# Parking disc clock: product brief

**Who and why**
- Drivers in towns with disc parking often arrive with the disc showing yesterday's time.
- They want a disc that is nearly right on arrival, for little more than a plain one.

**What it is**
- A blue parking disc with a battery clock, kept behind the windscreen.
- While driving it shows the present time. On parking, the driver sets the next half hour and stops it. The reading stands until it is released.

**Targets**
- Face 110 × 150 mm, the official format.
- Depth 28 mm at most; mass 120 g at most without a cell.
- At least three hours of the scale visible; hour figures at least 6 mm tall.
- A stopped reading stays within 5 minutes of the half hour.
- Stopping and releasing: one finger, 1 to 6 N. The control survives a 50 N push at the end of its travel.
- Correction after a two-hour stay: one hand, 10 seconds.
- A finger pressed on the display with 10 N does no harm.
- Works from −20 to +70 °C, in the dry.
- One AA cell (up to 14.5 × 50.5 mm), changed without tools and not supplied.

**Business**
- 100,000 a year.
- Factory cost €2.50 at most, packed; shop price about €10.

**Maker**
- A consumer-goods firm with its own assembly, printing and plastics shops, and regular suppliers of turned, cast, stamped and moulded parts, springs, fasteners, electronics and clockwork.

## Design

**What the brief means in degrees and newtons**

A twelve-hour dial turns 30° an hour. A half hour is 15°, the permitted 5 minutes are 2.5°, and three visible hours need 90°. The hard load is 50 N on the control at its stop. The clock itself gives very little torque.

**1. The depth chooses the clock**

Stock quartz movements are cheap, tested and take an AA cell in an open trough. Their cases are about 16 mm deep. The common kind with a threaded bush has a shaft of 13 mm or more: 13 + 16 + 0.5 for the bearing domes is 29.5 mm, over the limit of 28. I take the snap-in kind, 56 × 56 × 16 mm with an 8 mm shaft. Its seconds pin ends 0.5 mm inside a hole in the face, and the whole is 25 mm deep.

A controlled drive that catches up by itself after parking would be more convenient, but it needs its own electronics. The €2.50 decides for the stock clock and resetting by hand. About 14 turns of its setting wheel make twelve hours, so a two-hour stay costs 2.3 turns.

**2. The dial stands while the clock runs**

A switch in the cell's circuit would mean wiring into a movement that is bought complete. A mechanical lock leaves it untouched. But if the dial were fixed to the hour tube, a stiff lock would load the clock's wheels, and a light one would let the clock drive the dial past it.

So the dial is driven by friction. An acetal hub is pressed on the hour tube. Three fingers of a 0.15 mm stainless clip squeeze its flange against the dial with an estimated 1.3 N. With friction of 0.2 on both faces, at mean radii of 5.2 and 5.5 mm, it slips at 1.3 × 0.2 × 10.7 = 2.8 N mm. The dial is balanced and turns together with the hub, so in running it asks almost nothing of this joint.

**3. The lock finds the half hour**

A brake pad would hold the dial wherever the driver left it. A pointed pawl in a toothed rim also centres it. The rim has 72 notches, one every 5° or ten minutes, and every half-hour tick has its own. A setting error of nearly 5 minutes is pulled straight.

The clutch pushes at the rim with only 2.8 / 35 = 0.08 N, so the pawl can sit on a thin spring arm, 1 × 2 mm in section. If it lands on a tooth, the arm gives about 1.8 mm and presses with an estimated 0.45 N. At a friction of 0.2 that holds the dial with 0.09 N, so it may stick there; arm and clutch must be matched anew, then tested.

**4. One lever, two clicks**

The lever turns on the lower screw boss, 42.5 mm below the dial's axis. From there the pawl moves almost along the dial's radius. The knob travels 13 mm between the walls of its recess. On the other side, a moulded spring carries a nose over a track on the face plate. The track has a crest just before each end, and the flank behind it presses the lever on its stop.

For 50 N at the very top of the knob, the moment at its root is 50 × 3.5 = 175 N mm. A 3.4 mm root, with a section modulus of 3.9 mm³, would reach 45 MPa. Acetal stands about 65 at room temperature but yields at about 40 at 70 °C. So the root is 4.6 mm thick: 9.6 mm³ and 18 MPa, or 37 if its sharp corner doubles the stress. The handle meets the wall directly below the knob, so most of the side force bypasses the pivot, though the tilting still reaches it.

**5. The scale sets the dial**

The hour ticks end at a radius of 25 mm and the window at 32, which leaves 7 mm for figures. They are 6.2 mm tall and sunk 0.2 mm like the ticks; the corners of the widest, the 10, reach a radius of 31.8 mm. Notches 1.5 mm deep stay hidden outside the window, so the dial is 72 mm across. The window spans 100°. It is open, so a ring under the clock's carrier stands 0.6 mm behind the dial and backs it against a finger.

**6. A hollow body**

Dial, lever and the wall behind them need a body 6 mm thick. Made solid in ABS, with only the dial's pocket taken out, it would weigh about 86 g. Clock, carrier and dial add about 39 g, which leaves no room under 120 g, and so thick a face would sink as it cools. I use a 2 mm face plate with a rim and a 1.5 mm back panel let into it. Nine pegs pressed into hexagon sockets hold the panel without further parts.

**7. The clock comes in as one group**

Moulding the clock's seat into the back panel would save a tool, but exchanging a clock would then mean prising out nine pegs to reach the hub. A separate carrier takes the clock in three snap hooks, goes in after the lever is shut in, and is held by two screws. A dead clock can be exchanged.

**8. Heat chooses the plastics**

Ordinary polystyrene would suit a thin dial, but it is good to only about 65 °C. Face plate, panel, carrier and dial are ABS. Lever and hub are acetal, for sliding and springing. The clutch spring is steel, since moulded fingers would relax in the heat.

**Making 100,000 a year**

- Face plate and back panel: injection moulded with even walls, then printed. The rim has 1° of draft.
- Carrier: injection moulded in two halves. A window under each hook's barb lets the steel through, so no slide is needed.
- Lever: injection moulded with a flat underside, both springs lying in the parting plane.
- Dial: injection moulded, gated in a dimple that the face hides. Its sunk ticks and figures are printed dark.
- Hub: injection moulded in two halves. Eight crush ribs, 4.9 mm across their crests, grip the 5 mm tube.
- Friction clip: stamped and bent in a progressive die.
- Bought: the movement and two 2 × 6 thread-forming screws.

**Putting it together**

1. Lay the face plate face down and drop the lever on its boss.
2. Press in the back panel.
3. Put the hub and clip on the dial and heat-stake the three studs.
4. Snap the clock into the carrier.
5. Press the hub on the hour tube until its shoulder stops it. The pusher must clear the seconds pin.
6. Lower this group through the panel's opening and drive the screws.
7. Try setting, running and locking with a test cell.

**Check against the brief**

- Face: met, 110 × 150 mm.
- Depth: met, 25.0 mm over the domes.
- Mass: met by calculation, about 95 g.
- Scale: met, 100° or 3 h 20 min, and about 90° at the rounded inner corners. The hour figures are 6.2 mm tall.
- Stopped reading: to be tested. I expect under 1° of play, or 2 minutes, with the pawl in a notch; stuck on a tooth, the dial is about 5 minutes out.
- Finger force: to be tested. Estimates run from 1.6 to 4.8 N at room temperature. Leaving RUN is the most sensitive to friction. Acetal is about half as stiff at 70 °C, which takes the lowest to about 0.8 N, under the 1 N asked: the ramp up to the RUN crest must be steeper.
- 50 N: to be tested, at 70 °C too. The knob isn't shown to hold there: its root bears 18 MPa, but up to 37 in the sharp corner is too near the limit of about 40, so the corner needs a radius. The recess wall, the panel pegs and the tilting of the lever on its boss must be worked out before release.
- Correction in 10 seconds: to be tested; 2.3 turns.
- 10 N on the display: to be tested.
- −20 to +70 °C: to be tested, the bought clock included. Ordinary alkaline cells are rated only to about 55 °C; a suitable cell must be found, or the buyer asked about the limit. The hub's grip relaxes in heat to an estimated 13 N mm, still above the clutch's slip.
- AA cell: met; the trough is open at the back, 15.2 mm wide and 52.3 mm long between the contacts, with the spring pressed into the last 1.8 mm.
- Cost: not costed; quotes must still show €2.50 or less, packed. The stock clock, hand resetting, moulded springs and slide-free carrier serve it.

Known trade-offs: the dial is late by the time parked and must be reset. The hub's fit depends on the hour tube's bore and play, to be measured on the clock that is bought. Pegs, fence, track and the lever's arms have no draft, though none is over 3.5 mm high.

design.py (build123d, millimetres) builds the pieces and their assembly, and ends with product, the parts list, where each made piece names the folder of its shop programs. Its other words: bodies: what moves as one, the first standing still; joins: how the copies of a body hold; joints: a tree, each at 0 in the pose drawn; holds_by: the pair that keeps a setting, or hand, or load; flexible: thin and springy; stops: copies that meet at the end of a range; followers: pushed along until they touch; order: each copy with the way it comes from, and how far; show: about six seconds of the product at work; set: formed after fitting; limbs: a latch, tab or flap that bends as part of its piece; yearly: how many are made in a year; spec: the ratings, loads, sizes and flows of such a product.

FILE: design.py
from math import asin, atan, degrees, radians, tan

from build123d import *


# Body
WIDTH, HEIGHT, CORNER_R = 110, 150, 8
RIM_H, RIM_W, RIM_EDGE_R = 7, 1.5, 0.5
FACE_T = 2
WALL, RIB = 1.5, 1.2  # back panel and carrier; their ribs
DRAFT, RIB_DRAFT = 1, 0.6
PANEL_Z, SEAM = 4.5, 0.3  # underside of the back panel; its gap to the rim
ROOT_R = 0.3  # where ribs, pegs and bosses meet their wall
LEDGE_T, LEDGE_L, LEDGE_PITCH, LEDGES = 1, 2.5, 21, (5, 7)  # ribs under the back panel's edge
PEG_D, PEG_L, PEG_LEAD = 2, 2.8, 0.3
SOCKET_D, SOCKET_AF, SOCKET_DEPTH = 4.4, 1.9, 3  # a round peg crushes the flats of a hexagon socket
PEGS = [(x, y) for x in (-45, 45) for y in (-63, -21, 21, 63)] + [(0, -63)]
AXIS_Y = 17.5  # dial and movement
PIN_HOLE_D = 2.5  # clears the movement's seconds pin
WINDOW_R0, WINDOW_R1, WINDOW_ANGLE, WINDOW_BEVEL = 17, 32, 100, 0.8
POINTER_W, POINTER_L, POINTER_DEPTH = 10, 12, 0.4
RECESS_W, RECESS_TOP, RECESS_END = 17.6, 6, 17  # lever recess, measured down from the pivot
SKIRT_L, SKIRT_H = 6, 2.3  # side walls of the recess
PLAY = 0.2  # running fits, on the diameter

# Screws: thread-forming pan head 2 x 6
SCREW_D, SCREW_L, SCREW_POINT, HEAD_D, HEAD_H, CROSS = 2, 6, 1.6, 3.8, 1.66, (2.2, 0.6, 2)
SCREW_R = 42.5  # from the dial's axis
SEAT_D, SEAT_DEPTH, CLEAR_D = 4.6, 0.5, 2.4  # the bosses enter seats under the carrier
BOSS_D, PILOT_D, PILOT_DEPTH = 4.4, 1.6, 5.5
PIVOT_Y = AXIS_Y - SCREW_R  # the lower boss is the lever's pivot
SCREWS = [(0, AXIS_Y + SCREW_R), (0, PIVOT_Y)]

# Bought quartz movement, measured from its axis: the standard 56 x 56 x 16 case, in the snap-in kind with an 8 mm shaft and no threaded bush
MOVE_W, MOVE_H, MOVE_R, MOVE_DEEP, CASE_H, CASE_WALL = 56, 56, 6, 16, 13, 1.2
COLLAR_D, COLLAR_H = 8, 1
HOUR_D, MINUTE_D, SECONDS_D = 5, 3.5, 1  # standard push-on seats for three clock hands
HOUR_L, MINUTE_L, SECONDS_L = 3.5, 5.7, 8  # from the case's front
SHAFT_IN, SHAFT_PLAY = 4, 0.1
SET_RATIO = 13 / 45 * 10 / 40  # setting pinion to hour tube
CELL_D, CELL_Y, CELL_Z = 14.5, -18.9, 8.3  # the bay takes an AA cell (IEC LR6); it is sold empty
BAY_X, BAY_Y, BAY_FLOOR, BAY_R, TROUGH_L = MOVE_W / 2 - CASE_WALL, -11.6, 1.8, 4, 50
BAY_POST, PAD_D, PAD_H, PAD_XS, PAD_Y = (2.6, 4.6), 2.4, 0.4, (0, 22), 5
CELL_FIELD, CELL_NUB, POLE_D, POLE_X, TROUGH_FIELD_Z = (19, 5.4), (2.4, 4), 5, 15, 0.8  # sunk in the trough
SIDE_NOTCH, SIDE_NOTCH_Y, TOP_NOTCH, LATCH = (1.6, 6.2), 7.2, (18, 1.5), (5, 4)
LID_EDGE, LID_SLOPE, FIELD_DEPTH = 0.4, 1.2, 0.4
FIELDS = [((0, 19.4), (20, 10)), ((14, -0.4), (22, 3.5)), ((-18, 17.7), (6, 10)), ((0, -10.7), (7, 4))]  # middle, size
OVAL_AT, OVAL = (17.7, 18), (4.8, 3.3)
ARROW_R, ARROW_FROM, ARROW_SPAN, ARROW_W = 12.3, 20, 58, 0.8
DOMES, DOME_R, DOME_H = [(0, 0), (7.4, -4)], 2.2, 0.5
WHEEL_AT, WHEEL_D, WHEEL_RIBS, WHEEL_RIB_W, WHEEL_HUB_D = (-19.6, -3.3), 14.4, 24, 1.2, 9.2
WHEEL_ROOM, WHEEL_RECESS, ARBOR_D, KEY_D, KEY_FLATS = 8.6, 2.6, 3, 2.7, 2.1
WHEEL_Z = MOVE_DEEP - WHEEL_RECESS + SHAFT_PLAY
STRIP_T, CONTACT_W, CONTACT_H, LEAF_W, BEAD_R, BEAD_Y = 0.3, 7.8, 10.5, 5, 0.7, 1.7
LEAF = [(STRIP_T / 2, 4), (STRIP_T / 2, 13), (4.2, 8.5), (3, 6)]  # the minus spring's fold

# Carrier
CARRIER_Z = PANEL_Z + WALL
REST_H, REST_L = 1, 4  # ribs that the movement rests on
MOVE_Z = CARRIER_Z + WALL + REST_H
CARRIER_D, EAR_W, TAB_W, TAB_L, CARRIER_EDGE_R = 80, 7.4, 37, 51, 0.4
FENCE_T, FENCE_H, FENCE_R, FENCE_GAP = 1, 2.5, 5, 0.2
RESTS = [(180, 0)] + [(turn, offset) for turn in (0, 90, 270) for offset in (-18, 18)]  # turned about the axis, offset
CRUSH = 0.05  # a bead on the fence grips the movement above each rest
JOG_W, JOG_OUT = 16, 1.2  # the fence steps out at each lower hook
HOOK_Y = MOVE_H / 2 + FENCE_GAP
HOOKS = [(0, 0, 10), (180, -14, 6), (180, 14, 6)]  # turned about the axis, offset, width
HOOK_T, HOOK_H, BARB, BARB_LAND, HOOK_TOP = 1.6, 17, 1, 0.5, 1.3
BARB_SLOPE, HOOK_SPRUNG = 20, 0.15  # the sloped barbs draw the movement on to its rests; the hooks are drawn unsprung
BARB_Z = REST_H + CASE_H - (FENCE_GAP + HOOK_SPRUNG) * tan(radians(BARB_SLOPE))
BARB_TIP_Z = BARB_Z + BARB * tan(radians(BARB_SLOPE))
HOOK_LEAN = BARB_Z * tan(radians(RIB_DRAFT))
HOOK_WINDOW, WINDOW_SIDE = 3, 3  # lets the mould's steel through under each barb
GUSSET_T, GUSSET_L, GUSSET_H = 1, 1.6, 3
SHAFT_HOLE_D = 10  # clears the movement's collar and the hub
GUARD_D, GUARD_H = 48, 1.7  # ring that backs the dial against a finger in the window

# Dial
DIAL_D, DIAL_T, DIAL_GAP = 72, 1.1, 0.6
DIAL_Z = FACE_T + DIAL_GAP
OPENING_D = DIAL_D + 2  # in the back panel
NOTCHES, NOTCH_DEPTH, POINT_R = 72, 1.5, 0.25  # one for every ten minutes; teeth and pawl have round points
TICK_R, TICK_W, TICK_DEPTH, TICK_LONG, TICK_SHORT, HOURS = 16, 1, 0.2, 9, 5.5, 12
FIGURE_R, FIGURE_H, FIGURE_LINE, DIGIT_W, DIGIT_PITCH = 28.5, 6.2, 1, 3.4, 4.2
DIGITS = ["79317", "82", "796413", "7964631", "74693", "974631", "971364", "793", "4793146", "647931"]  # 0 to 9, each a path over a number pad with 7 8 9 on top
PILLAR_D, PILLAR_H, DIMPLE_D = 4, 1.2, 2.2  # under the clip; cored from the face
STUD_D, STAKE_D, STAKE_H = 1.4, 2.8, 0.5  # heat-staked over the clip

HUB_D, SPIGOT_L, FLANGE_D, FLANGE_T = 7, 1, 13, 0.8
HUB_Z = DIAL_Z + DIAL_T  # the flange lies on the dial's back
SHOULDER_H = MOVE_Z - HOUR_L - HUB_Z  # the hub is pressed on until this meets the hour tube's end
GRIP_L, HUB_TIGHT, HUB_BORE = 2.1, 0.1, 4
GRIP_BORE, GRIP_RIBS, GRIP_RIB_D = 5.4, 8, 0.6  # crush ribs grip the thin hour tube without closing it on the minute tube
CLIP_D, CLIP_T, CLIP_AF, CLIP_CORNER_R = 33, 0.15, 24, 8  # a ring with a hexagon window
FINGERS, FINGER_W, FINGER_ROOT_R = 3, 1.6, 0.5
KNEE_R, FOOT_R, TOE_L, TOE_RISE, CLIP_BEND_R = 11, 5.5, 1.2, 20, 0.6
FINGER_SLOPE = degrees(atan((PILLAR_H - FLANGE_T) / (KNEE_R - FOOT_R)))
CLIP_PRELOAD = 6.5  # degrees that each finger is bent further than it sits
STUD_R = (CLIP_D + CLIP_AF) / 4

# Lever
LEVER_T, LEVER_GAP = 2, 0.2  # the arms' height, and their room over the floor
LEVER_Z = FACE_T + LEVER_GAP
HANDLE_L, HANDLE_W, HANDLE_T, TIP_D, KNOB_D, KNOB_H = 14, 5, 3.5, 4.6, 4.2, 7
SWING = degrees(asin((RECESS_W - TIP_D) / 2 / HANDLE_L))  # to each side, until the tip meets the recess
EYE_D = 7.6
PAWL_ANGLE = 240  # about the dial's axis, at STOP
PAWL_W, PAWL_BACK, PAWL_FLANK = 2, 3, 40
PAWL_IN, ARM_T = 2, 1  # the pawl reaches past a notch's floor, and its thin arm gives
SPOKE_ANGLE, SPOKE_W = -9, 5
SPRING_R, SPRING_T, SPRING_ROOT, NOSE_ANGLE, SPRING_END = 25, 2.2, -18, -58, -61
NOSE_R, NOSE_D = 27, 1.6

# Detent track: from its middle the nose climbs a long ramp, passes a crest and ends part way down a flank, which presses the lever on its stop.
TRACK_R = NOSE_R + NOSE_D / 2
CRESTS = [(-1, 1.5, 2.2, 45), (1, 1.2, 4.5, 18)]  # STOP, RUN: side, lift, degrees before the stop, flank angle
FLANK_L, CREST_R = 3, 0.4

ON_FLOOR = (Align.CENTER, Align.CENTER, Align.MIN)
FROM_LEFT = (Align.MIN, Align.CENTER)
FROM_TOP = (Align.CENTER, Align.MAX)


def polar(radius, angle):
    return Vector(radius, 0).rotate(Axis.Z, angle)


def outline(inset):
    """The body's outline, drawn in by inset."""
    return RectangleRounded(WIDTH - 2 * inset, HEIGHT - 2 * inset, CORNER_R - inset, mode=Mode.PRIVATE)


def edges_at(z, select=Select.ALL):
    """The edges of the piece in hand, or of its last feature, that lie flat at this height."""
    flat = edges(select).filter_by(Plane.XY).filter_by(lambda edge: abs(edge.center().Z - z) < 0.001)
    return flat.sort_by(Axis.X).sort_by(Axis.Y)


def detent_track():
    """The rib that the lever's nose rides on, about the pivot."""
    with BuildSketch(mode=Mode.PRIVATE) as track:
        with BuildLine():
            crests = []
            for side, lift, before, flank in CRESTS:
                angle = NOSE_ANGLE + side * (SWING - before)
                crests.append(polar(TRACK_R - lift, angle))
                RadiusArc(polar(TRACK_R, NOSE_ANGLE), crests[-1], -side * TRACK_R)
                PolarLine(crests[-1], FLANK_L, angle + side * (90 - flank))
            offset(amount=RIB, side=Side.LEFT)
        make_face()
        fillet([vertices().sort_by_distance(crest)[0] for crest in crests], CREST_R)
    return track.sketch


def make_face_plate():
    with BuildPart() as plate:
        with BuildSketch(Plane.XY.offset(RIM_H)):
            add(outline(0))
        extrude(amount=-RIM_H, taper=DRAFT)
        fillet(faces().sort_by(Axis.Z)[0].edges(), FACE_T)
        with BuildSketch(Plane.XY.offset(RIM_H)):
            add(outline(RIM_W))
        extrude(amount=FACE_T - RIM_H, taper=DRAFT, mode=Mode.SUBTRACT)
        fillet(edges().group_by(Axis.Z)[-1], RIM_EDGE_R)
        # Sockets for the back panel's pegs
        with BuildSketch(Plane.XY.offset(FACE_T)):
            with Locations(*PEGS):
                Circle(SOCKET_D / 2)
        extrude(amount=PANEL_Z - FACE_T, taper=RIB_DRAFT)
        # Screw bosses; the lower one has a shoulder for the lever
        with BuildSketch(Plane.XY.offset(FACE_T)):
            with Locations(*SCREWS):
                Circle(BOSS_D / 2)
        extrude(amount=CARRIER_Z + SEAT_DEPTH - FACE_T, taper=RIB_DRAFT)
        # Detent track
        extrude(Pos(0, PIVOT_Y, FACE_T) * detent_track(), PANEL_Z - FACE_T, dir=(0, 0, 1))
        fillet(edges_at(FACE_T), ROOT_R)
        with Locations((0, PIVOT_Y, FACE_T)):
            Cylinder(EYE_D / 2, LEVER_GAP, align=ON_FLOOR)
        with Locations((0, 0, CARRIER_Z + SEAT_DEPTH)), Locations(*SCREWS):
            Hole(PILOT_D / 2, PILOT_DEPTH)
        with BuildSketch(Plane.XY.offset(PANEL_Z)):
            with Locations(*PEGS):
                RegularPolygon(SOCKET_AF / 2, 6, major_radius=False)
        extrude(amount=-SOCKET_DEPTH, mode=Mode.SUBTRACT)
        with Locations((0, 0, PANEL_Z)), Locations(*PEGS):
            CounterSinkHole(SOCKET_AF / 4, PEG_D / 2 + PEG_LEAD, SOCKET_DEPTH, 90)
        with BuildSketch(Plane.XY.offset(FACE_T)):
            with GridLocations(LEDGE_PITCH, HEIGHT - RIM_W - LEDGE_L, LEDGES[0], 2):
                Rectangle(LEDGE_T, LEDGE_L)
            with GridLocations(WIDTH - RIM_W - LEDGE_L, LEDGE_PITCH, 2, LEDGES[1]):
                Rectangle(LEDGE_L, LEDGE_T)
        extrude(amount=PANEL_Z - FACE_T, taper=RIB_DRAFT)
        # Fan-shaped window with a bevel to the front, and the pointer above it
        with BuildSketch():
            with Locations((0, AXIS_Y)):
                corners = [polar(2 * WINDOW_R1, -90 + side * WINDOW_ANGLE / 2) for side in (-1, 1)]
                Polygon((0, 0), *corners, align=None)
                Circle(WINDOW_R1, mode=Mode.INTERSECT)
                Circle(WINDOW_R0, mode=Mode.SUBTRACT)
            fillet(vertices(), WALL)
        extrude(amount=FACE_T, mode=Mode.SUBTRACT)
        chamfer(faces().sort_by(Axis.Z)[0].inner_wires()[0].edges(), WINDOW_BEVEL)
        with BuildSketch():
            with Locations((0, AXIS_Y - WINDOW_R0 + 2 * WINDOW_BEVEL)):
                Polygon((0, 0), (POINTER_W / 2, POINTER_L), (-POINTER_W / 2, POINTER_L), align=None)
        extrude(amount=POINTER_DEPTH, mode=Mode.SUBTRACT)
        with Locations((0, AXIS_Y, FACE_T)):
            Hole(PIN_HOLE_D / 2)
    return plate.part


def make_back_panel():
    with BuildPart() as panel:
        with BuildSketch():
            add(outline(RIM_W + SEAM))
        extrude(amount=WALL, taper=DRAFT)
        fillet(faces().sort_by(Axis.Z)[-1].edges(), RIM_EDGE_R)
        # Walls of the lever recess, ending just above the face plate
        with BuildSketch():
            with Locations((0, PIVOT_Y - RECESS_END + SKIRT_L)):
                Rectangle(RECESS_W + 2 * RIB, SKIRT_L + RIB, align=FROM_TOP)
            fillet(vertices().group_by(Axis.Y)[0], RIB)
        extrude(amount=-SKIRT_H, taper=RIB_DRAFT)
        fillet(edges_at(0, Select.LAST), ROOT_R)
        # Opening for the dial, with slots for the lever and the upper boss
        with BuildSketch():
            with Locations((0, AXIS_Y)):
                Circle(OPENING_D / 2)
                Rectangle(RECESS_W, SCREW_R + RECESS_END, align=FROM_TOP)
                with Locations((0, SCREW_R / 2)):
                    SlotCenterToCenter(SCREW_R, BOSS_D + 2 * SEAM, rotation=90)
        extrude(amount=PANEL_Z, both=True, mode=Mode.SUBTRACT)
        # Pegs, pressed into the face plate's sockets
        with BuildSketch():
            with Locations(*PEGS):
                Circle(PEG_D / 2)
        extrude(amount=-PEG_L)
        fillet(edges_at(0, Select.LAST), ROOT_R)
        chamfer(edges_at(-PEG_L), PEG_LEAD)
    return panel.part


def fence_place(turn, offset):
    """On the carrier's back, at the fence's inner face; +y points away from the movement."""
    return Rot(0, 0, turn) * Pos(offset, HOOK_Y, WALL)


def snap_hook(width):
    lean = HOOK_LEAN
    with BuildPart() as hook:
        with BuildSketch(Plane.YZ):
            Polygon((lean, 0), (HOOK_T + 2 * lean, 0), (HOOK_T, HOOK_H), (HOOK_T - HOOK_TOP, HOOK_H),
                    (-BARB, BARB_TIP_Z + BARB_LAND), (-BARB, BARB_TIP_Z), (0, BARB_Z), align=None)
            fillet(vertices().group_by(Axis.Y)[-1], RIM_EDGE_R)
        extrude(amount=width, both=True)
        with BuildSketch(Plane.XZ):
            Trapezoid(width + 2 * lean, HOOK_H, 90 - RIB_DRAFT, align=(Align.CENTER, Align.MIN))
        extrude(amount=2 * HOOK_T, both=True, mode=Mode.INTERSECT)
        with BuildSketch(Plane.YZ):
            Polygon((HOOK_T, 0), (HOOK_T + 2 * lean + GUSSET_L, 0), (HOOK_T, GUSSET_H), align=None)
        extrude(amount=GUSSET_T / 2, both=True)
    return hook.part


def make_carrier():
    lower_hooks = [(offset, -HOOK_Y) for turn, offset, _ in HOOKS if turn]
    with BuildPart() as carrier:
        with BuildSketch():
            Circle(CARRIER_D / 2)
            with Locations((0, SCREW_R / 2)):
                SlotCenterToCenter(SCREW_R, EAR_W, rotation=90)
            Rectangle(TAB_W, TAB_L, align=FROM_TOP)
            fillet(vertices().group_by(Axis.Y)[0], 2 * CARRIER_EDGE_R)
        extrude(amount=WALL)
        fillet(faces().sort_by(Axis.Z)[-1].edges(), CARRIER_EDGE_R)
        with BuildSketch():
            with Locations((0, -SCREW_R - RECESS_TOP)):
                Rectangle(RECESS_W, RECESS_END, align=FROM_TOP)
            Circle(SHAFT_HOLE_D / 2)
        extrude(amount=WALL, mode=Mode.SUBTRACT)
        with Locations(-Plane.XY), Locations((0, SCREW_R), (0, -SCREW_R)):
            CounterBoreHole(CLEAR_D / 2, SEAT_D / 2, SEAT_DEPTH)
        # Fence round the movement
        with BuildSketch(Plane.XY.offset(WALL)):
            for grow, mode in ((FENCE_T, Mode.ADD), (0, Mode.SUBTRACT)):
                RectangleRounded(MOVE_W + 2 * (FENCE_GAP + grow), 2 * (HOOK_Y + grow), FENCE_R - FENCE_T + grow, mode=mode)
                with Locations(*lower_hooks):
                    Rectangle(JOG_W + 2 * (grow - FENCE_T), 2 * (JOG_OUT + grow), mode=mode)
        extrude(amount=FENCE_H)
        fillet(edges_at(WALL, Select.LAST), ROOT_R)
        # Rests and crush beads
        with Locations(*[fence_place(*rest) for rest in RESTS]):
            Box(FENCE_T, REST_L, REST_H, align=(Align.CENTER, Align.MAX, Align.MIN))
            with Locations((0, -FENCE_GAP - CRUSH)):
                Cylinder(FENCE_T / 2, FENCE_H, align=(Align.CENTER, Align.MIN, Align.MIN))
        # Hooks, each behind its window
        for turn, offset, width in HOOKS:
            with BuildSketch(Plane(fence_place(turn, offset))):
                with Locations((0, HOOK_LEAN)):
                    Rectangle(width + 2 * WINDOW_SIDE, HOOK_WINDOW, align=FROM_TOP)
            extrude(amount=FENCE_H, both=True, mode=Mode.SUBTRACT)
            add(fence_place(turn, offset) * snap_hook(width))
        # Guard ring over the dial
        with BuildSketch():
            Circle(GUARD_D / 2)
            Circle(GUARD_D / 2 - RIB, mode=Mode.SUBTRACT)
        extrude(amount=-GUARD_H, taper=RIB_DRAFT)
        fillet(edges_at(0, Select.LAST), ROOT_R)
    return carrier.part


def figure_bars(hour):
    """Middle and size of each bar in an hour's figure, mirrored to read from the front; +x points away from the dial's axis."""
    bars = []
    for place, digit in enumerate(str(hour)):
        shift = ((len(str(hour)) - 1) / 2 - place) * DIGIT_PITCH
        keys = [divmod(int(key) - 1, 3) for key in DIGITS[int(digit)]]
        points = [Vector((1 - row) * (FIGURE_H - FIGURE_LINE) / 2, shift + (1 - column) * (DIGIT_W - FIGURE_LINE) / 2) for row, column in keys]
        for start, end in zip(points, points[1:]):
            bars.append(((start + end) / 2, (abs(end.X - start.X) + FIGURE_LINE, abs(end.Y - start.Y) + FIGURE_LINE)))
    return bars


def make_dial(staked=True):
    radius = DIAL_D / 2
    with BuildPart() as dial:
        # Disc with a toothed rim for the pawl
        with BuildSketch():
            Polygon(*[polar(radius if k % 2 else radius - NOTCH_DEPTH, k * 180 / NOTCHES) for k in range(2 * NOTCHES)], align=None)
            fillet(vertices().sort_by_distance((0, 0))[NOTCHES:], POINT_R)
            Circle((HUB_D + PLAY) / 2, mode=Mode.SUBTRACT)
        extrude(amount=DIAL_T)
        # Hour and half-hour ticks
        with BuildSketch():
            for length, start in ((TICK_LONG, 0), (TICK_SHORT, 180 / HOURS)):
                with PolarLocations(TICK_R, HOURS, start):
                    Rectangle(length, TICK_W, align=FROM_LEFT)
            # Hour figures, upright in the window
            for hour in range(1, HOURS + 1):
                with PolarLocations(FIGURE_R, 1, -90 - hour * 360 / HOURS):
                    for middle, size in figure_bars(hour):
                        with Locations(middle):
                            Rectangle(*size)
        extrude(amount=TICK_DEPTH, mode=Mode.SUBTRACT)
        # Pillars and studs for the clip
        with Locations((0, 0, DIAL_T)), PolarLocations(STUD_R, FINGERS):
            Cylinder(PILLAR_D / 2, PILLAR_H, align=ON_FLOOR)
        fillet(edges_at(DIAL_T, Select.LAST), ROOT_R)
        with PolarLocations(STUD_R, FINGERS):
            Cylinder(DIMPLE_D / 2, DIAL_T, align=ON_FLOOR, mode=Mode.SUBTRACT)
        with Locations((0, 0, DIAL_T + PILLAR_H)), PolarLocations(STUD_R, FINGERS):
            Cylinder(STUD_D / 2, CLIP_T, align=ON_FLOOR)
            top_d = STAKE_D if staked else STUD_D
            with Locations((0, 0, CLIP_T)):
                Cylinder(top_d / 2, STAKE_H * (STAKE_D / top_d) ** 2, align=ON_FLOOR)
    return dial.part


def make_hub():
    top = SHOULDER_H + GRIP_L
    with BuildPart() as hub:
        with Locations((0, 0, -SPIGOT_L)):
            Cylinder(HUB_D / 2, SPIGOT_L + top, align=ON_FLOOR)
        Cylinder(FLANGE_D / 2, FLANGE_T, align=ON_FLOOR)
        fillet(edges_at(FLANGE_T).sort_by(SortBy.RADIUS)[0], ROOT_R)
        # Ribbed press seat for a 5 mm hour tube, with a lead-in, down to a shoulder; the minute tube runs clear below it
        with BuildSketch(Plane.XY.offset(SHOULDER_H)):
            Circle(GRIP_BORE / 2)
            with PolarLocations((HOUR_D - HUB_TIGHT + GRIP_RIB_D) / 2, GRIP_RIBS):
                Circle(GRIP_RIB_D / 2, mode=Mode.SUBTRACT)
            fillet(vertices(), ROOT_R)
        extrude(amount=GRIP_L, mode=Mode.SUBTRACT)
        with Locations((0, 0, top)):
            CounterSinkHole(HUB_BORE / 2, GRIP_BORE / 2, counter_sink_angle=90)
    return hub.part

def make_friction_clip():
    foot = Vector(FOOT_R, FLANGE_T - PILLAR_H + CLIP_T / 2)
    with BuildPart() as finger:
        with BuildSketch(Plane.XZ):
            with BuildLine():
                FilletPolyline((STUD_R, CLIP_T / 2), (KNEE_R, CLIP_T / 2), foot, foot + polar(TOE_L, 180 - TOE_RISE), radius=CLIP_BEND_R + CLIP_T / 2)
            trace(line_width=CLIP_T)
        extrude(amount=FINGER_W / 2, both=True)
    with BuildPart() as clip:
        with BuildSketch():
            Circle(CLIP_D / 2)
            RegularPolygon(CLIP_AF / 2, 6, major_radius=False, rotation=30, mode=Mode.SUBTRACT)
            fillet(face().inner_wires()[0].vertices(), CLIP_CORNER_R)
        extrude(amount=CLIP_T)
        with PolarLocations(0, FINGERS):
            add(finger.part)
        fillet(edges(Select.NEW).filter_by(Axis.Z), FINGER_ROOT_R)
        with PolarLocations(STUD_R, FINGERS):
            Hole((STUD_D + PLAY) / 2)
    return clip.part


def pawl_place(back):
    """Back from where the pawl meets the dial's rim at STOP, with the lever swung to the middle; +x points away from the dial."""
    return Rot(0, 0, SWING) * Pos(0, SCREW_R) * Rot(0, 0, PAWL_ANGLE) * Pos(DIAL_D / 2 + back, 0)

def make_lever():
    elbow = pawl_place(PAWL_BACK).position
    shoulder = PAWL_W / 2 / tan(radians(PAWL_FLANK)) - PAWL_IN
    with BuildPart() as lever:
        with BuildSketch():
            # Detent spring on its spoke
            with BuildLine():
                Polyline((0, 0), polar(2 * SPRING_R, SPRING_END), polar(2 * SPRING_R, SPOKE_ANGLE), close=True)
            make_face()
            Circle(SPRING_R - SPRING_T / 2, mode=Mode.SUBTRACT)
            with PolarLocations(0, 1, SPOKE_ANGLE):
                Rectangle(2 * SPRING_R, SPOKE_W, align=FROM_LEFT)
            Circle(SPRING_R + SPRING_T / 2, mode=Mode.INTERSECT)
            fillet(vertices().sort_by_distance(polar(SPRING_R, SPOKE_ANGLE))[:2], SPRING_T / 2)
            fillet(vertices().sort_by_distance(polar(SPRING_R, SPRING_END))[:2], SPRING_T / 4)
            SlotCenterPoint(polar((SPRING_R + NOSE_R) / 2, NOSE_ANGLE), polar(NOSE_R, NOSE_ANGLE), NOSE_D)
            # Pawl on its spring arm
            Circle(EYE_D / 2)
            SlotCenterPoint(elbow / 2, elbow, ARM_T)
            with Locations(pawl_place(0)):
                Polygon((-PAWL_IN, 0), (shoulder, -PAWL_W / 2), (PAWL_BACK + ARM_T, -PAWL_W / 2),
                        (PAWL_BACK + ARM_T, PAWL_W / 2), (shoulder, PAWL_W / 2), align=None)
            fillet(vertices().sort_by_distance(pawl_place(-PAWL_IN).position)[0], POINT_R)
            fillet(vertices().sort_by_distance(elbow.normalized() * EYE_D / 2)[:2], ARM_T / 2)
        extrude(amount=LEVER_T)
        # Handle, high enough to meet the back panel's own edge at each stop
        with BuildSketch():
            with BuildLine():
                sides = Polyline((TIP_D / 2, -HANDLE_L), (HANDLE_W / 2, 0), (-HANDLE_W / 2, 0), (-TIP_D / 2, -HANDLE_L))
                ThreePointArc(sides @ 1, (0, -HANDLE_L - TIP_D / 2), sides @ 0)
            make_face()
        extrude(amount=HANDLE_T)
        Cylinder(EYE_D / 2, HANDLE_T, align=ON_FLOOR)
        Cylinder((BOSS_D + PLAY) / 2, HANDLE_T, align=ON_FLOOR, mode=Mode.SUBTRACT)
        with Locations((0, -HANDLE_L, HANDLE_T)):
            Cone(TIP_D / 2, KNOB_D / 2, KNOB_H - HANDLE_T, align=ON_FLOOR)
        fillet(faces().sort_by(Axis.Z)[-1].edges(), RIM_EDGE_R)
    return lever.part


def make_screw():
    with BuildPart() as screw:
        with BuildSketch(Plane.XZ):
            Polygon((0, -SCREW_L), (SCREW_D / 10, -SCREW_L), (SCREW_D / 2, SCREW_POINT - SCREW_L), (SCREW_D / 2, 0), (HEAD_D / 2, 0),
                    (HEAD_D / 2, HEAD_H), (0, HEAD_H), align=None)
            fillet(vertices().group_by(Axis.X)[-1].sort_by(Axis.Y)[-1], HEAD_H / 2)
        revolve(axis=Axis.Z)
        with Locations((0, 0, HEAD_H)), PolarLocations(0, 2, 0, 180):
            Box(*CROSS, mode=Mode.SUBTRACT)
    return screw.part


# The bought movement: its front is z = 0 and its shafts point to -z. Its works are left out
def movement_outline():
    with BuildSketch() as shape:
        RectangleRounded(MOVE_W, MOVE_H, MOVE_R)
        with Locations((-MOVE_W / 2, SIDE_NOTCH_Y), (MOVE_W / 2, SIDE_NOTCH_Y)):
            Rectangle(*SIDE_NOTCH, mode=Mode.SUBTRACT)
    return shape.sketch


def make_movement_case():
    with BuildPart() as case:
        extrude(movement_outline(), CASE_H)
        chamfer(edges_at(0), ROOT_R)
        # Cell bay with its contact posts, ejector pads and trough
        with BuildSketch(Plane.XY.offset(BAY_FLOOR)):
            with Locations((0, BAY_Y)):
                Rectangle(2 * BAY_X, MOVE_H / 2 - CASE_WALL + BAY_Y, align=FROM_TOP)
            fillet(vertices().group_by(Axis.Y)[0], BAY_R)
            with Locations((-BAY_X, BAY_Y), (BAY_X, BAY_Y)):
                Rectangle(*BAY_POST, mode=Mode.SUBTRACT)
        extrude(amount=CASE_H, mode=Mode.SUBTRACT)
        with Locations(*[(x, CELL_Y + y, BAY_FLOOR) for x in PAD_XS for y in (-PAD_Y, PAD_Y)]):
            Cylinder(PAD_D / 2, PAD_H, align=ON_FLOOR)
        with Locations((0, CELL_Y, CELL_Z)):
            Cylinder(CELL_D / 2, TROUGH_L, rotation=(0, 90, 0), mode=Mode.SUBTRACT)
        # Sunk fields in the trough that show which way the cell lies
        with BuildSketch(Plane((0, CELL_Y, TROUGH_FIELD_Z))):
            with Locations((CELL_FIELD[0] / 2 - CELL_NUB[0] / 2, 0)):
                Rectangle(*CELL_FIELD, align=(Align.MAX, Align.CENTER))
                Rectangle(*CELL_NUB, align=FROM_LEFT)
            with Locations((-POLE_X, 0), (POLE_X, 0)):
                Circle(POLE_D / 2)
        extrude(amount=BAY_FLOOR, mode=Mode.SUBTRACT)
        with Locations((0, 0, -COLLAR_H)):
            Cylinder(COLLAR_D / 2, COLLAR_H, align=ON_FLOOR)
            Cylinder((HOUR_D + SHAFT_PLAY) / 2, COLLAR_H + SHAFT_IN + SHAFT_PLAY, align=ON_FLOOR, mode=Mode.SUBTRACT)
        with Locations((*WHEEL_AT, CASE_H)):
            Hole((ARBOR_D + SHAFT_PLAY) / 2, SHAFT_IN)
    return case.part


def make_movement_lid():
    top = MOVE_DEEP - CASE_H
    with BuildPart() as lid:
        with BuildSketch():
            add(movement_outline())
            with Locations((0, BAY_Y)):
                Rectangle(MOVE_W, MOVE_H, align=FROM_TOP, mode=Mode.SUBTRACT)
            with Locations((0, MOVE_H / 2)):
                Trapezoid(*TOP_NOTCH, 60, rotation=180, align=(Align.CENTER, Align.MIN), mode=Mode.SUBTRACT)
        extrude(amount=top)
        chamfer(faces().sort_by(Axis.Z)[-1].edges(), LID_EDGE)
        with BuildSketch(Plane.YZ):
            Polygon((BAY_Y, top - 2 * LID_SLOPE), (BAY_Y + LID_SLOPE, top), (BAY_Y, top), align=None)
        extrude(amount=MOVE_W, both=True, mode=Mode.SUBTRACT)
        # Corner recess for the setting wheel
        with BuildSketch(Plane.XY.offset(top - WHEEL_RECESS)):
            with Locations(WHEEL_AT), Locations((WHEEL_ROOM, WHEEL_ROOM)):
                RectangleRounded(2 * WHEEL_D, 2 * WHEEL_D, WHEEL_ROOM, align=Align.MAX)
        extrude(amount=WHEEL_RECESS, taper=-15, mode=Mode.SUBTRACT)
        with Locations(WHEEL_AT):
            Hole((ARBOR_D + SHAFT_PLAY) / 2)
        # Label fields, direction arrow and latch
        with BuildSketch(Plane.XY.offset(top)):
            for middle, size in FIELDS:
                with Locations(middle):
                    Rectangle(*size)
            with Locations(OVAL_AT):
                Ellipse(*OVAL)
            with BuildLine(mode=Mode.PRIVATE):
                arrow = CenterArc(WHEEL_AT, ARROW_R, ARROW_FROM, ARROW_SPAN)
            SlotArc(arrow, ARROW_W)
            with Locations(arrow @ 0):
                RegularPolygon(1.5 * ARROW_W, 3, rotation=ARROW_FROM - 90)
            with Locations(arrow @ 1):
                RegularPolygon(1.5 * ARROW_W, 3, rotation=ARROW_FROM + ARROW_SPAN - 90)
        extrude(amount=-FIELD_DEPTH, mode=Mode.SUBTRACT)
        with Locations((0, BAY_Y, top)):
            Box(*LATCH, 2 * WHEEL_RECESS, mode=Mode.SUBTRACT)
        # Domes over two wheel bearings
        with Locations((0, 0, top + DOME_H - DOME_R)), Locations(*DOMES):
            Sphere(DOME_R, arc_size1=0, align=ON_FLOOR)
    return lid.part


def make_setting_wheel():
    radius, high, half = WHEEL_D / 2, MOVE_DEEP - WHEEL_Z, WHEEL_RIB_W / 2
    with BuildPart() as wheel:
        with BuildSketch():
            with PolarLocations(0, WHEEL_RIBS):
                Polygon((0, 0), (radius - half, -half), (radius, 0), (radius - half, half), align=None)
            Circle(WHEEL_HUB_D / 2)
        extrude(amount=high)
        Cylinder(radius - 1.5 * half, high - half, align=ON_FLOOR)
        with Locations((0, 0, high)):
            Hole(WHEEL_HUB_D / 2 - SHAFT_PLAY, FIELD_DEPTH)
        with BuildSketch(Plane.XY.offset(high)):
            Circle(KEY_D / 2)
            Rectangle(KEY_D, KEY_FLATS, rotation=-30, mode=Mode.INTERSECT)
        extrude(amount=-KEY_FLATS, mode=Mode.SUBTRACT)
        with BuildSketch():
            Circle(ARBOR_D / 2)
        extrude(amount=-SHAFT_IN)
    return wheel.part


def make_minus_contact():
    with BuildPart() as contact:
        with BuildSketch(Plane.XZ):
            with BuildLine():
                FilletPolyline(*LEAF, radius=2 * STRIP_T)
            trace(line_width=STRIP_T)
        extrude(amount=LEAF_W / 2, both=True)
        with Locations((STRIP_T / 2, 0, BAY_FLOOR)):
            Box(STRIP_T, CONTACT_W, CELL_Z, align=ON_FLOOR)
    return contact.part


def make_plus_contact():
    with BuildPart() as contact:
        with Locations((-STRIP_T / 2, 0, BAY_FLOOR)):
            Box(STRIP_T, CONTACT_W, CONTACT_H, align=ON_FLOOR)
        with Locations((-STRIP_T, -BEAD_Y, CELL_Z), (-STRIP_T, BEAD_Y, CELL_Z)):
            Cylinder(BEAD_R, CELL_D / 2)
        split(bisect_by=Plane.YZ, keep=Keep.BOTTOM)
    return contact.part


def clock_tube(outer, bore, length):
    with BuildPart() as tube:
        with BuildSketch(Plane.XY.offset(-length)):
            Circle(outer / 2)
            Circle(bore / 2, mode=Mode.SUBTRACT)
        extrude(amount=length + SHAFT_IN)
    return tube.part


def make_hour_tube():
    return clock_tube(HOUR_D, MINUTE_D + SHAFT_PLAY, HOUR_L)


def make_minute_tube():
    return clock_tube(MINUTE_D, SECONDS_D + SHAFT_PLAY, MINUTE_L)


def make_seconds_pin():
    with BuildPart() as pin:
        with Locations((0, 0, -SECONDS_L)):
            Cylinder(SECONDS_D / 2, SECONDS_L + SHAFT_IN, align=ON_FLOOR)
    return pin.part


if __name__ == "__main__":
    screw = make_screw()
    movement = Location((0, AXIS_Y, MOVE_Z))
    assembly = Compound(children=[
        Location((0, 0, 0)) * make_face_plate(),  # Face plate-1
        Location((0, 0, PANEL_Z)) * make_back_panel(),  # Back panel-1
        Location((0, PIVOT_Y, LEVER_Z)) * make_lever(),  # Lever-1
        Location((0, AXIS_Y, CARRIER_Z)) * make_carrier(),  # Carrier-1
        Location((0, AXIS_Y, DIAL_Z)) * make_dial(),  # Dial-1
        Location((0, AXIS_Y, HUB_Z)) * make_hub(),  # Hub-1
        Location((0, AXIS_Y, HUB_Z + PILLAR_H)) * make_friction_clip(),  # Friction clip-1
        movement * make_movement_case(),  # Movement case-1
        movement * Location((0, 0, CASE_H)) * make_movement_lid(),  # Movement lid-1
        movement * Location((*WHEEL_AT, WHEEL_Z)) * make_setting_wheel(),  # Setting wheel-1
        movement * Location((-BAY_X, CELL_Y, 0)) * make_minus_contact(),  # Minus contact-1
        movement * Location((BAY_X, CELL_Y, 0)) * make_plus_contact(),  # Plus contact-1
        movement * make_hour_tube(),  # Hour tube-1
        movement * make_minute_tube(),  # Minute tube-1
        movement * make_seconds_pin(),  # Seconds pin-1
        *[Location((x, y, CARRIER_Z + WALL)) * screw for x, y in SCREWS],  # Screw
    ])

MOVEMENT = "quartz clock movement 56 x 56 x 16, snap-in, shaft 8, 1.5 V AA"
MOVEMENT_COPIES = ["Movement case-1", "Movement lid-1", "Setting wheel-1", "Minus contact-1", "Plus contact-1", "Hour tube-1", "Minute tube-1", "Seconds pin-1"]
BLUE, BLACK, UP = "#2c3cb4 plastic", "#38393a plastic", [0, 0, 1]
SPRING_AT = polar(SPRING_R, SPRING_ROOT)
ARM_AT = pawl_place(PAWL_BACK).position.normalized() * (EYE_D / 2 + ARM_T)


def clock_at(angle):
    """The three shafts that the movement gears together, with the hour tube at this angle."""
    return {"hour": angle, "minute": HOURS * angle, "set": angle / SET_RATIO}


product = {
    "name": "Parking disc with clock movement",
    "yearly": 100000,
    "pieces": {
        "Face plate": {"folder": "face_plate", "material": "ABS", "finish": BLUE},
        "Back panel": {"folder": "back_panel", "material": "ABS", "finish": BLUE},
        "Carrier": {"folder": "carrier", "material": "ABS", "finish": BLUE},
        "Lever": {"folder": "lever", "material": "acetal (POM)", "finish": "white plastic"},
        "Dial": {"folder": "dial", "material": "ABS", "finish": "white plastic", "set": True},
        "Hub": {"folder": "hub", "material": "acetal (POM)", "finish": "white plastic"},
        "Friction clip": {"folder": "friction_clip", "material": "stainless spring steel 301", "finish": "stainless steel", "flexible": True},
        "Movement case": {"bought": MOVEMENT, "material": "ABS", "finish": BLACK, "grams": 18},
        "Movement lid": {"bought": MOVEMENT, "material": "ABS", "finish": BLACK, "grams": 4},
        "Setting wheel": {"bought": MOVEMENT, "material": "acetal (POM)", "finish": "black plastic", "grams": 0.4},
        "Minus contact": {"bought": MOVEMENT, "material": "stainless spring steel 301", "finish": "nickel", "grams": 0.3},
        "Plus contact": {"bought": MOVEMENT, "material": "stainless spring steel 301", "finish": "nickel", "grams": 0.3},
        "Hour tube": {"bought": MOVEMENT, "material": "acetal (POM)", "finish": "white plastic", "grams": 0.3},
        "Minute tube": {"bought": MOVEMENT, "material": "acetal (POM)", "finish": "white plastic", "grams": 0.3},
        "Seconds pin": {"bought": MOVEMENT, "material": "stainless steel 304", "finish": "stainless steel", "grams": 0.1},
        "Screw": {"bought": "TAPPING 2x6", "finish": "nickel"},
    },
    "bodies": {
        "frame": ["Face plate-1"],
        "lever": ["Lever-1"],
        "wheel": ["Setting wheel-1"],
        "hour": ["Hour tube-1", "Hub-1"],
        "minute": ["Minute tube-1"],
        "seconds": ["Seconds pin-1"],
        "dial": ["Dial-1", "Friction clip-1"],
    },
    "joins": [
        ["Back panel-1", "Face plate-1", "press"],
        ["Movement case-1", "Carrier-1", "snap"],
        ["Hub-1", "Hour tube-1", "press"],
        ["Dial-1", "Friction clip-1", "stake"],
    ],
    "joints": [
        {"name": "lever", "type": "hinge", "on": "frame", "moves": "lever", "at": [0, PIVOT_Y, LEVER_Z], "axis": UP,
         "range": [-SWING, SWING], "holds_by": ["Lever-1", "Face plate-1"]},
        {"name": "set", "type": "hinge", "on": "frame", "moves": "wheel", "at": [WHEEL_AT[0], AXIS_Y + WHEEL_AT[1], MOVE_Z + WHEEL_Z], "axis": UP},
        {"name": "hour", "type": "hinge", "on": "frame", "moves": "hour", "at": [0, AXIS_Y, MOVE_Z], "axis": UP},
        {"name": "minute", "type": "hinge", "on": "frame", "moves": "minute", "at": [0, AXIS_Y, MOVE_Z], "axis": UP},
        {"name": "seconds", "type": "hinge", "on": "frame", "moves": "seconds", "at": [0, AXIS_Y, MOVE_Z], "axis": UP},
        {"name": "slip", "type": "hinge", "on": "hour", "moves": "dial", "at": [0, AXIS_Y, HUB_Z], "axis": UP,
         "holds_by": ["Friction clip-1", "Hub-1"]},
    ],
    "stops": [{"joint": "lever", "at": side * SWING, "between": ["Lever-1", "Back panel-1"]} for side in (-1, 1)],
    "limbs": [
        {"name": "detent", "of": "Lever-1", "box": [[RECESS_W / 2, -TRACK_R, -1], [TRACK_R, SPRING_AT.Y, LEVER_T + 1]],
         "at": [SPRING_AT.X, PIVOT_Y + SPRING_AT.Y, LEVER_Z + LEVER_T / 2], "axis": [0, 0, -1], "range": [0, 5.3]},
        {"name": "pawl", "of": "Lever-1", "box": [[-TRACK_R, -EYE_D, -1], [ARM_AT.X, EYE_D, LEVER_T + 1]],
         "at": [ARM_AT.X, PIVOT_Y + ARM_AT.Y, LEVER_Z + LEVER_T / 2], "axis": UP, "range": [0, 6.5]},
    ],
    "followers": [
        {"joint": "detent", "between": ["detent", "Face plate-1"], "toward": -1},
        {"joint": "pawl", "between": ["pawl", "Dial-1"], "toward": -1},
    ],
    "order": [
        {"put": ["Face plate-1"]},
        {"put": ["Lever-1"], "from": UP, "travel": 10},
        {"put": ["Back panel-1"], "from": UP, "travel": 10},
        {"group": "dial", "steps": [
            {"put": ["Dial-1"]},
            {"put": ["Hub-1"], "from": UP, "travel": 6},
            {"put": ["Friction clip-1"], "from": UP, "travel": 4},
        ]},
        {"group": "clock", "steps": [
            {"put": ["Carrier-1"]},
            {"put": MOVEMENT_COPIES, "from": UP, "travel": 25},
            {"put": ["@dial"], "from": [0, 0, -1], "travel": 8},  # pressed home on the hour tube's end
        ]},
        {"put": ["@clock"], "from": UP, "travel": 12},
        {"put": ["Screw-1", "Screw-2"], "from": UP, "travel": 25},
    ],
    "show": [
        {"move": {"lever": SWING}, "seconds": 0.8},  # RUN
        {"move": clock_at(60), "seconds": 2.4, "steady": True},  # the dial follows for two hours
        {"move": {"lever": -SWING}, "seconds": 1.2},  # STOP
        {"move": {**clock_at(90), "slip": -30}, "seconds": 1.2, "steady": True},  # an hour passes and the dial stands
        {"move": {"lever": 0}, "seconds": 0.6},
    ],
    "spec": {"size": [WIDTH, HEIGHT, MOVE_Z + MOVE_DEEP + DOME_H], "grams": 95, "volts": 1.5, "loads": [{"joint": "lever", "newtons": 50}]},
}
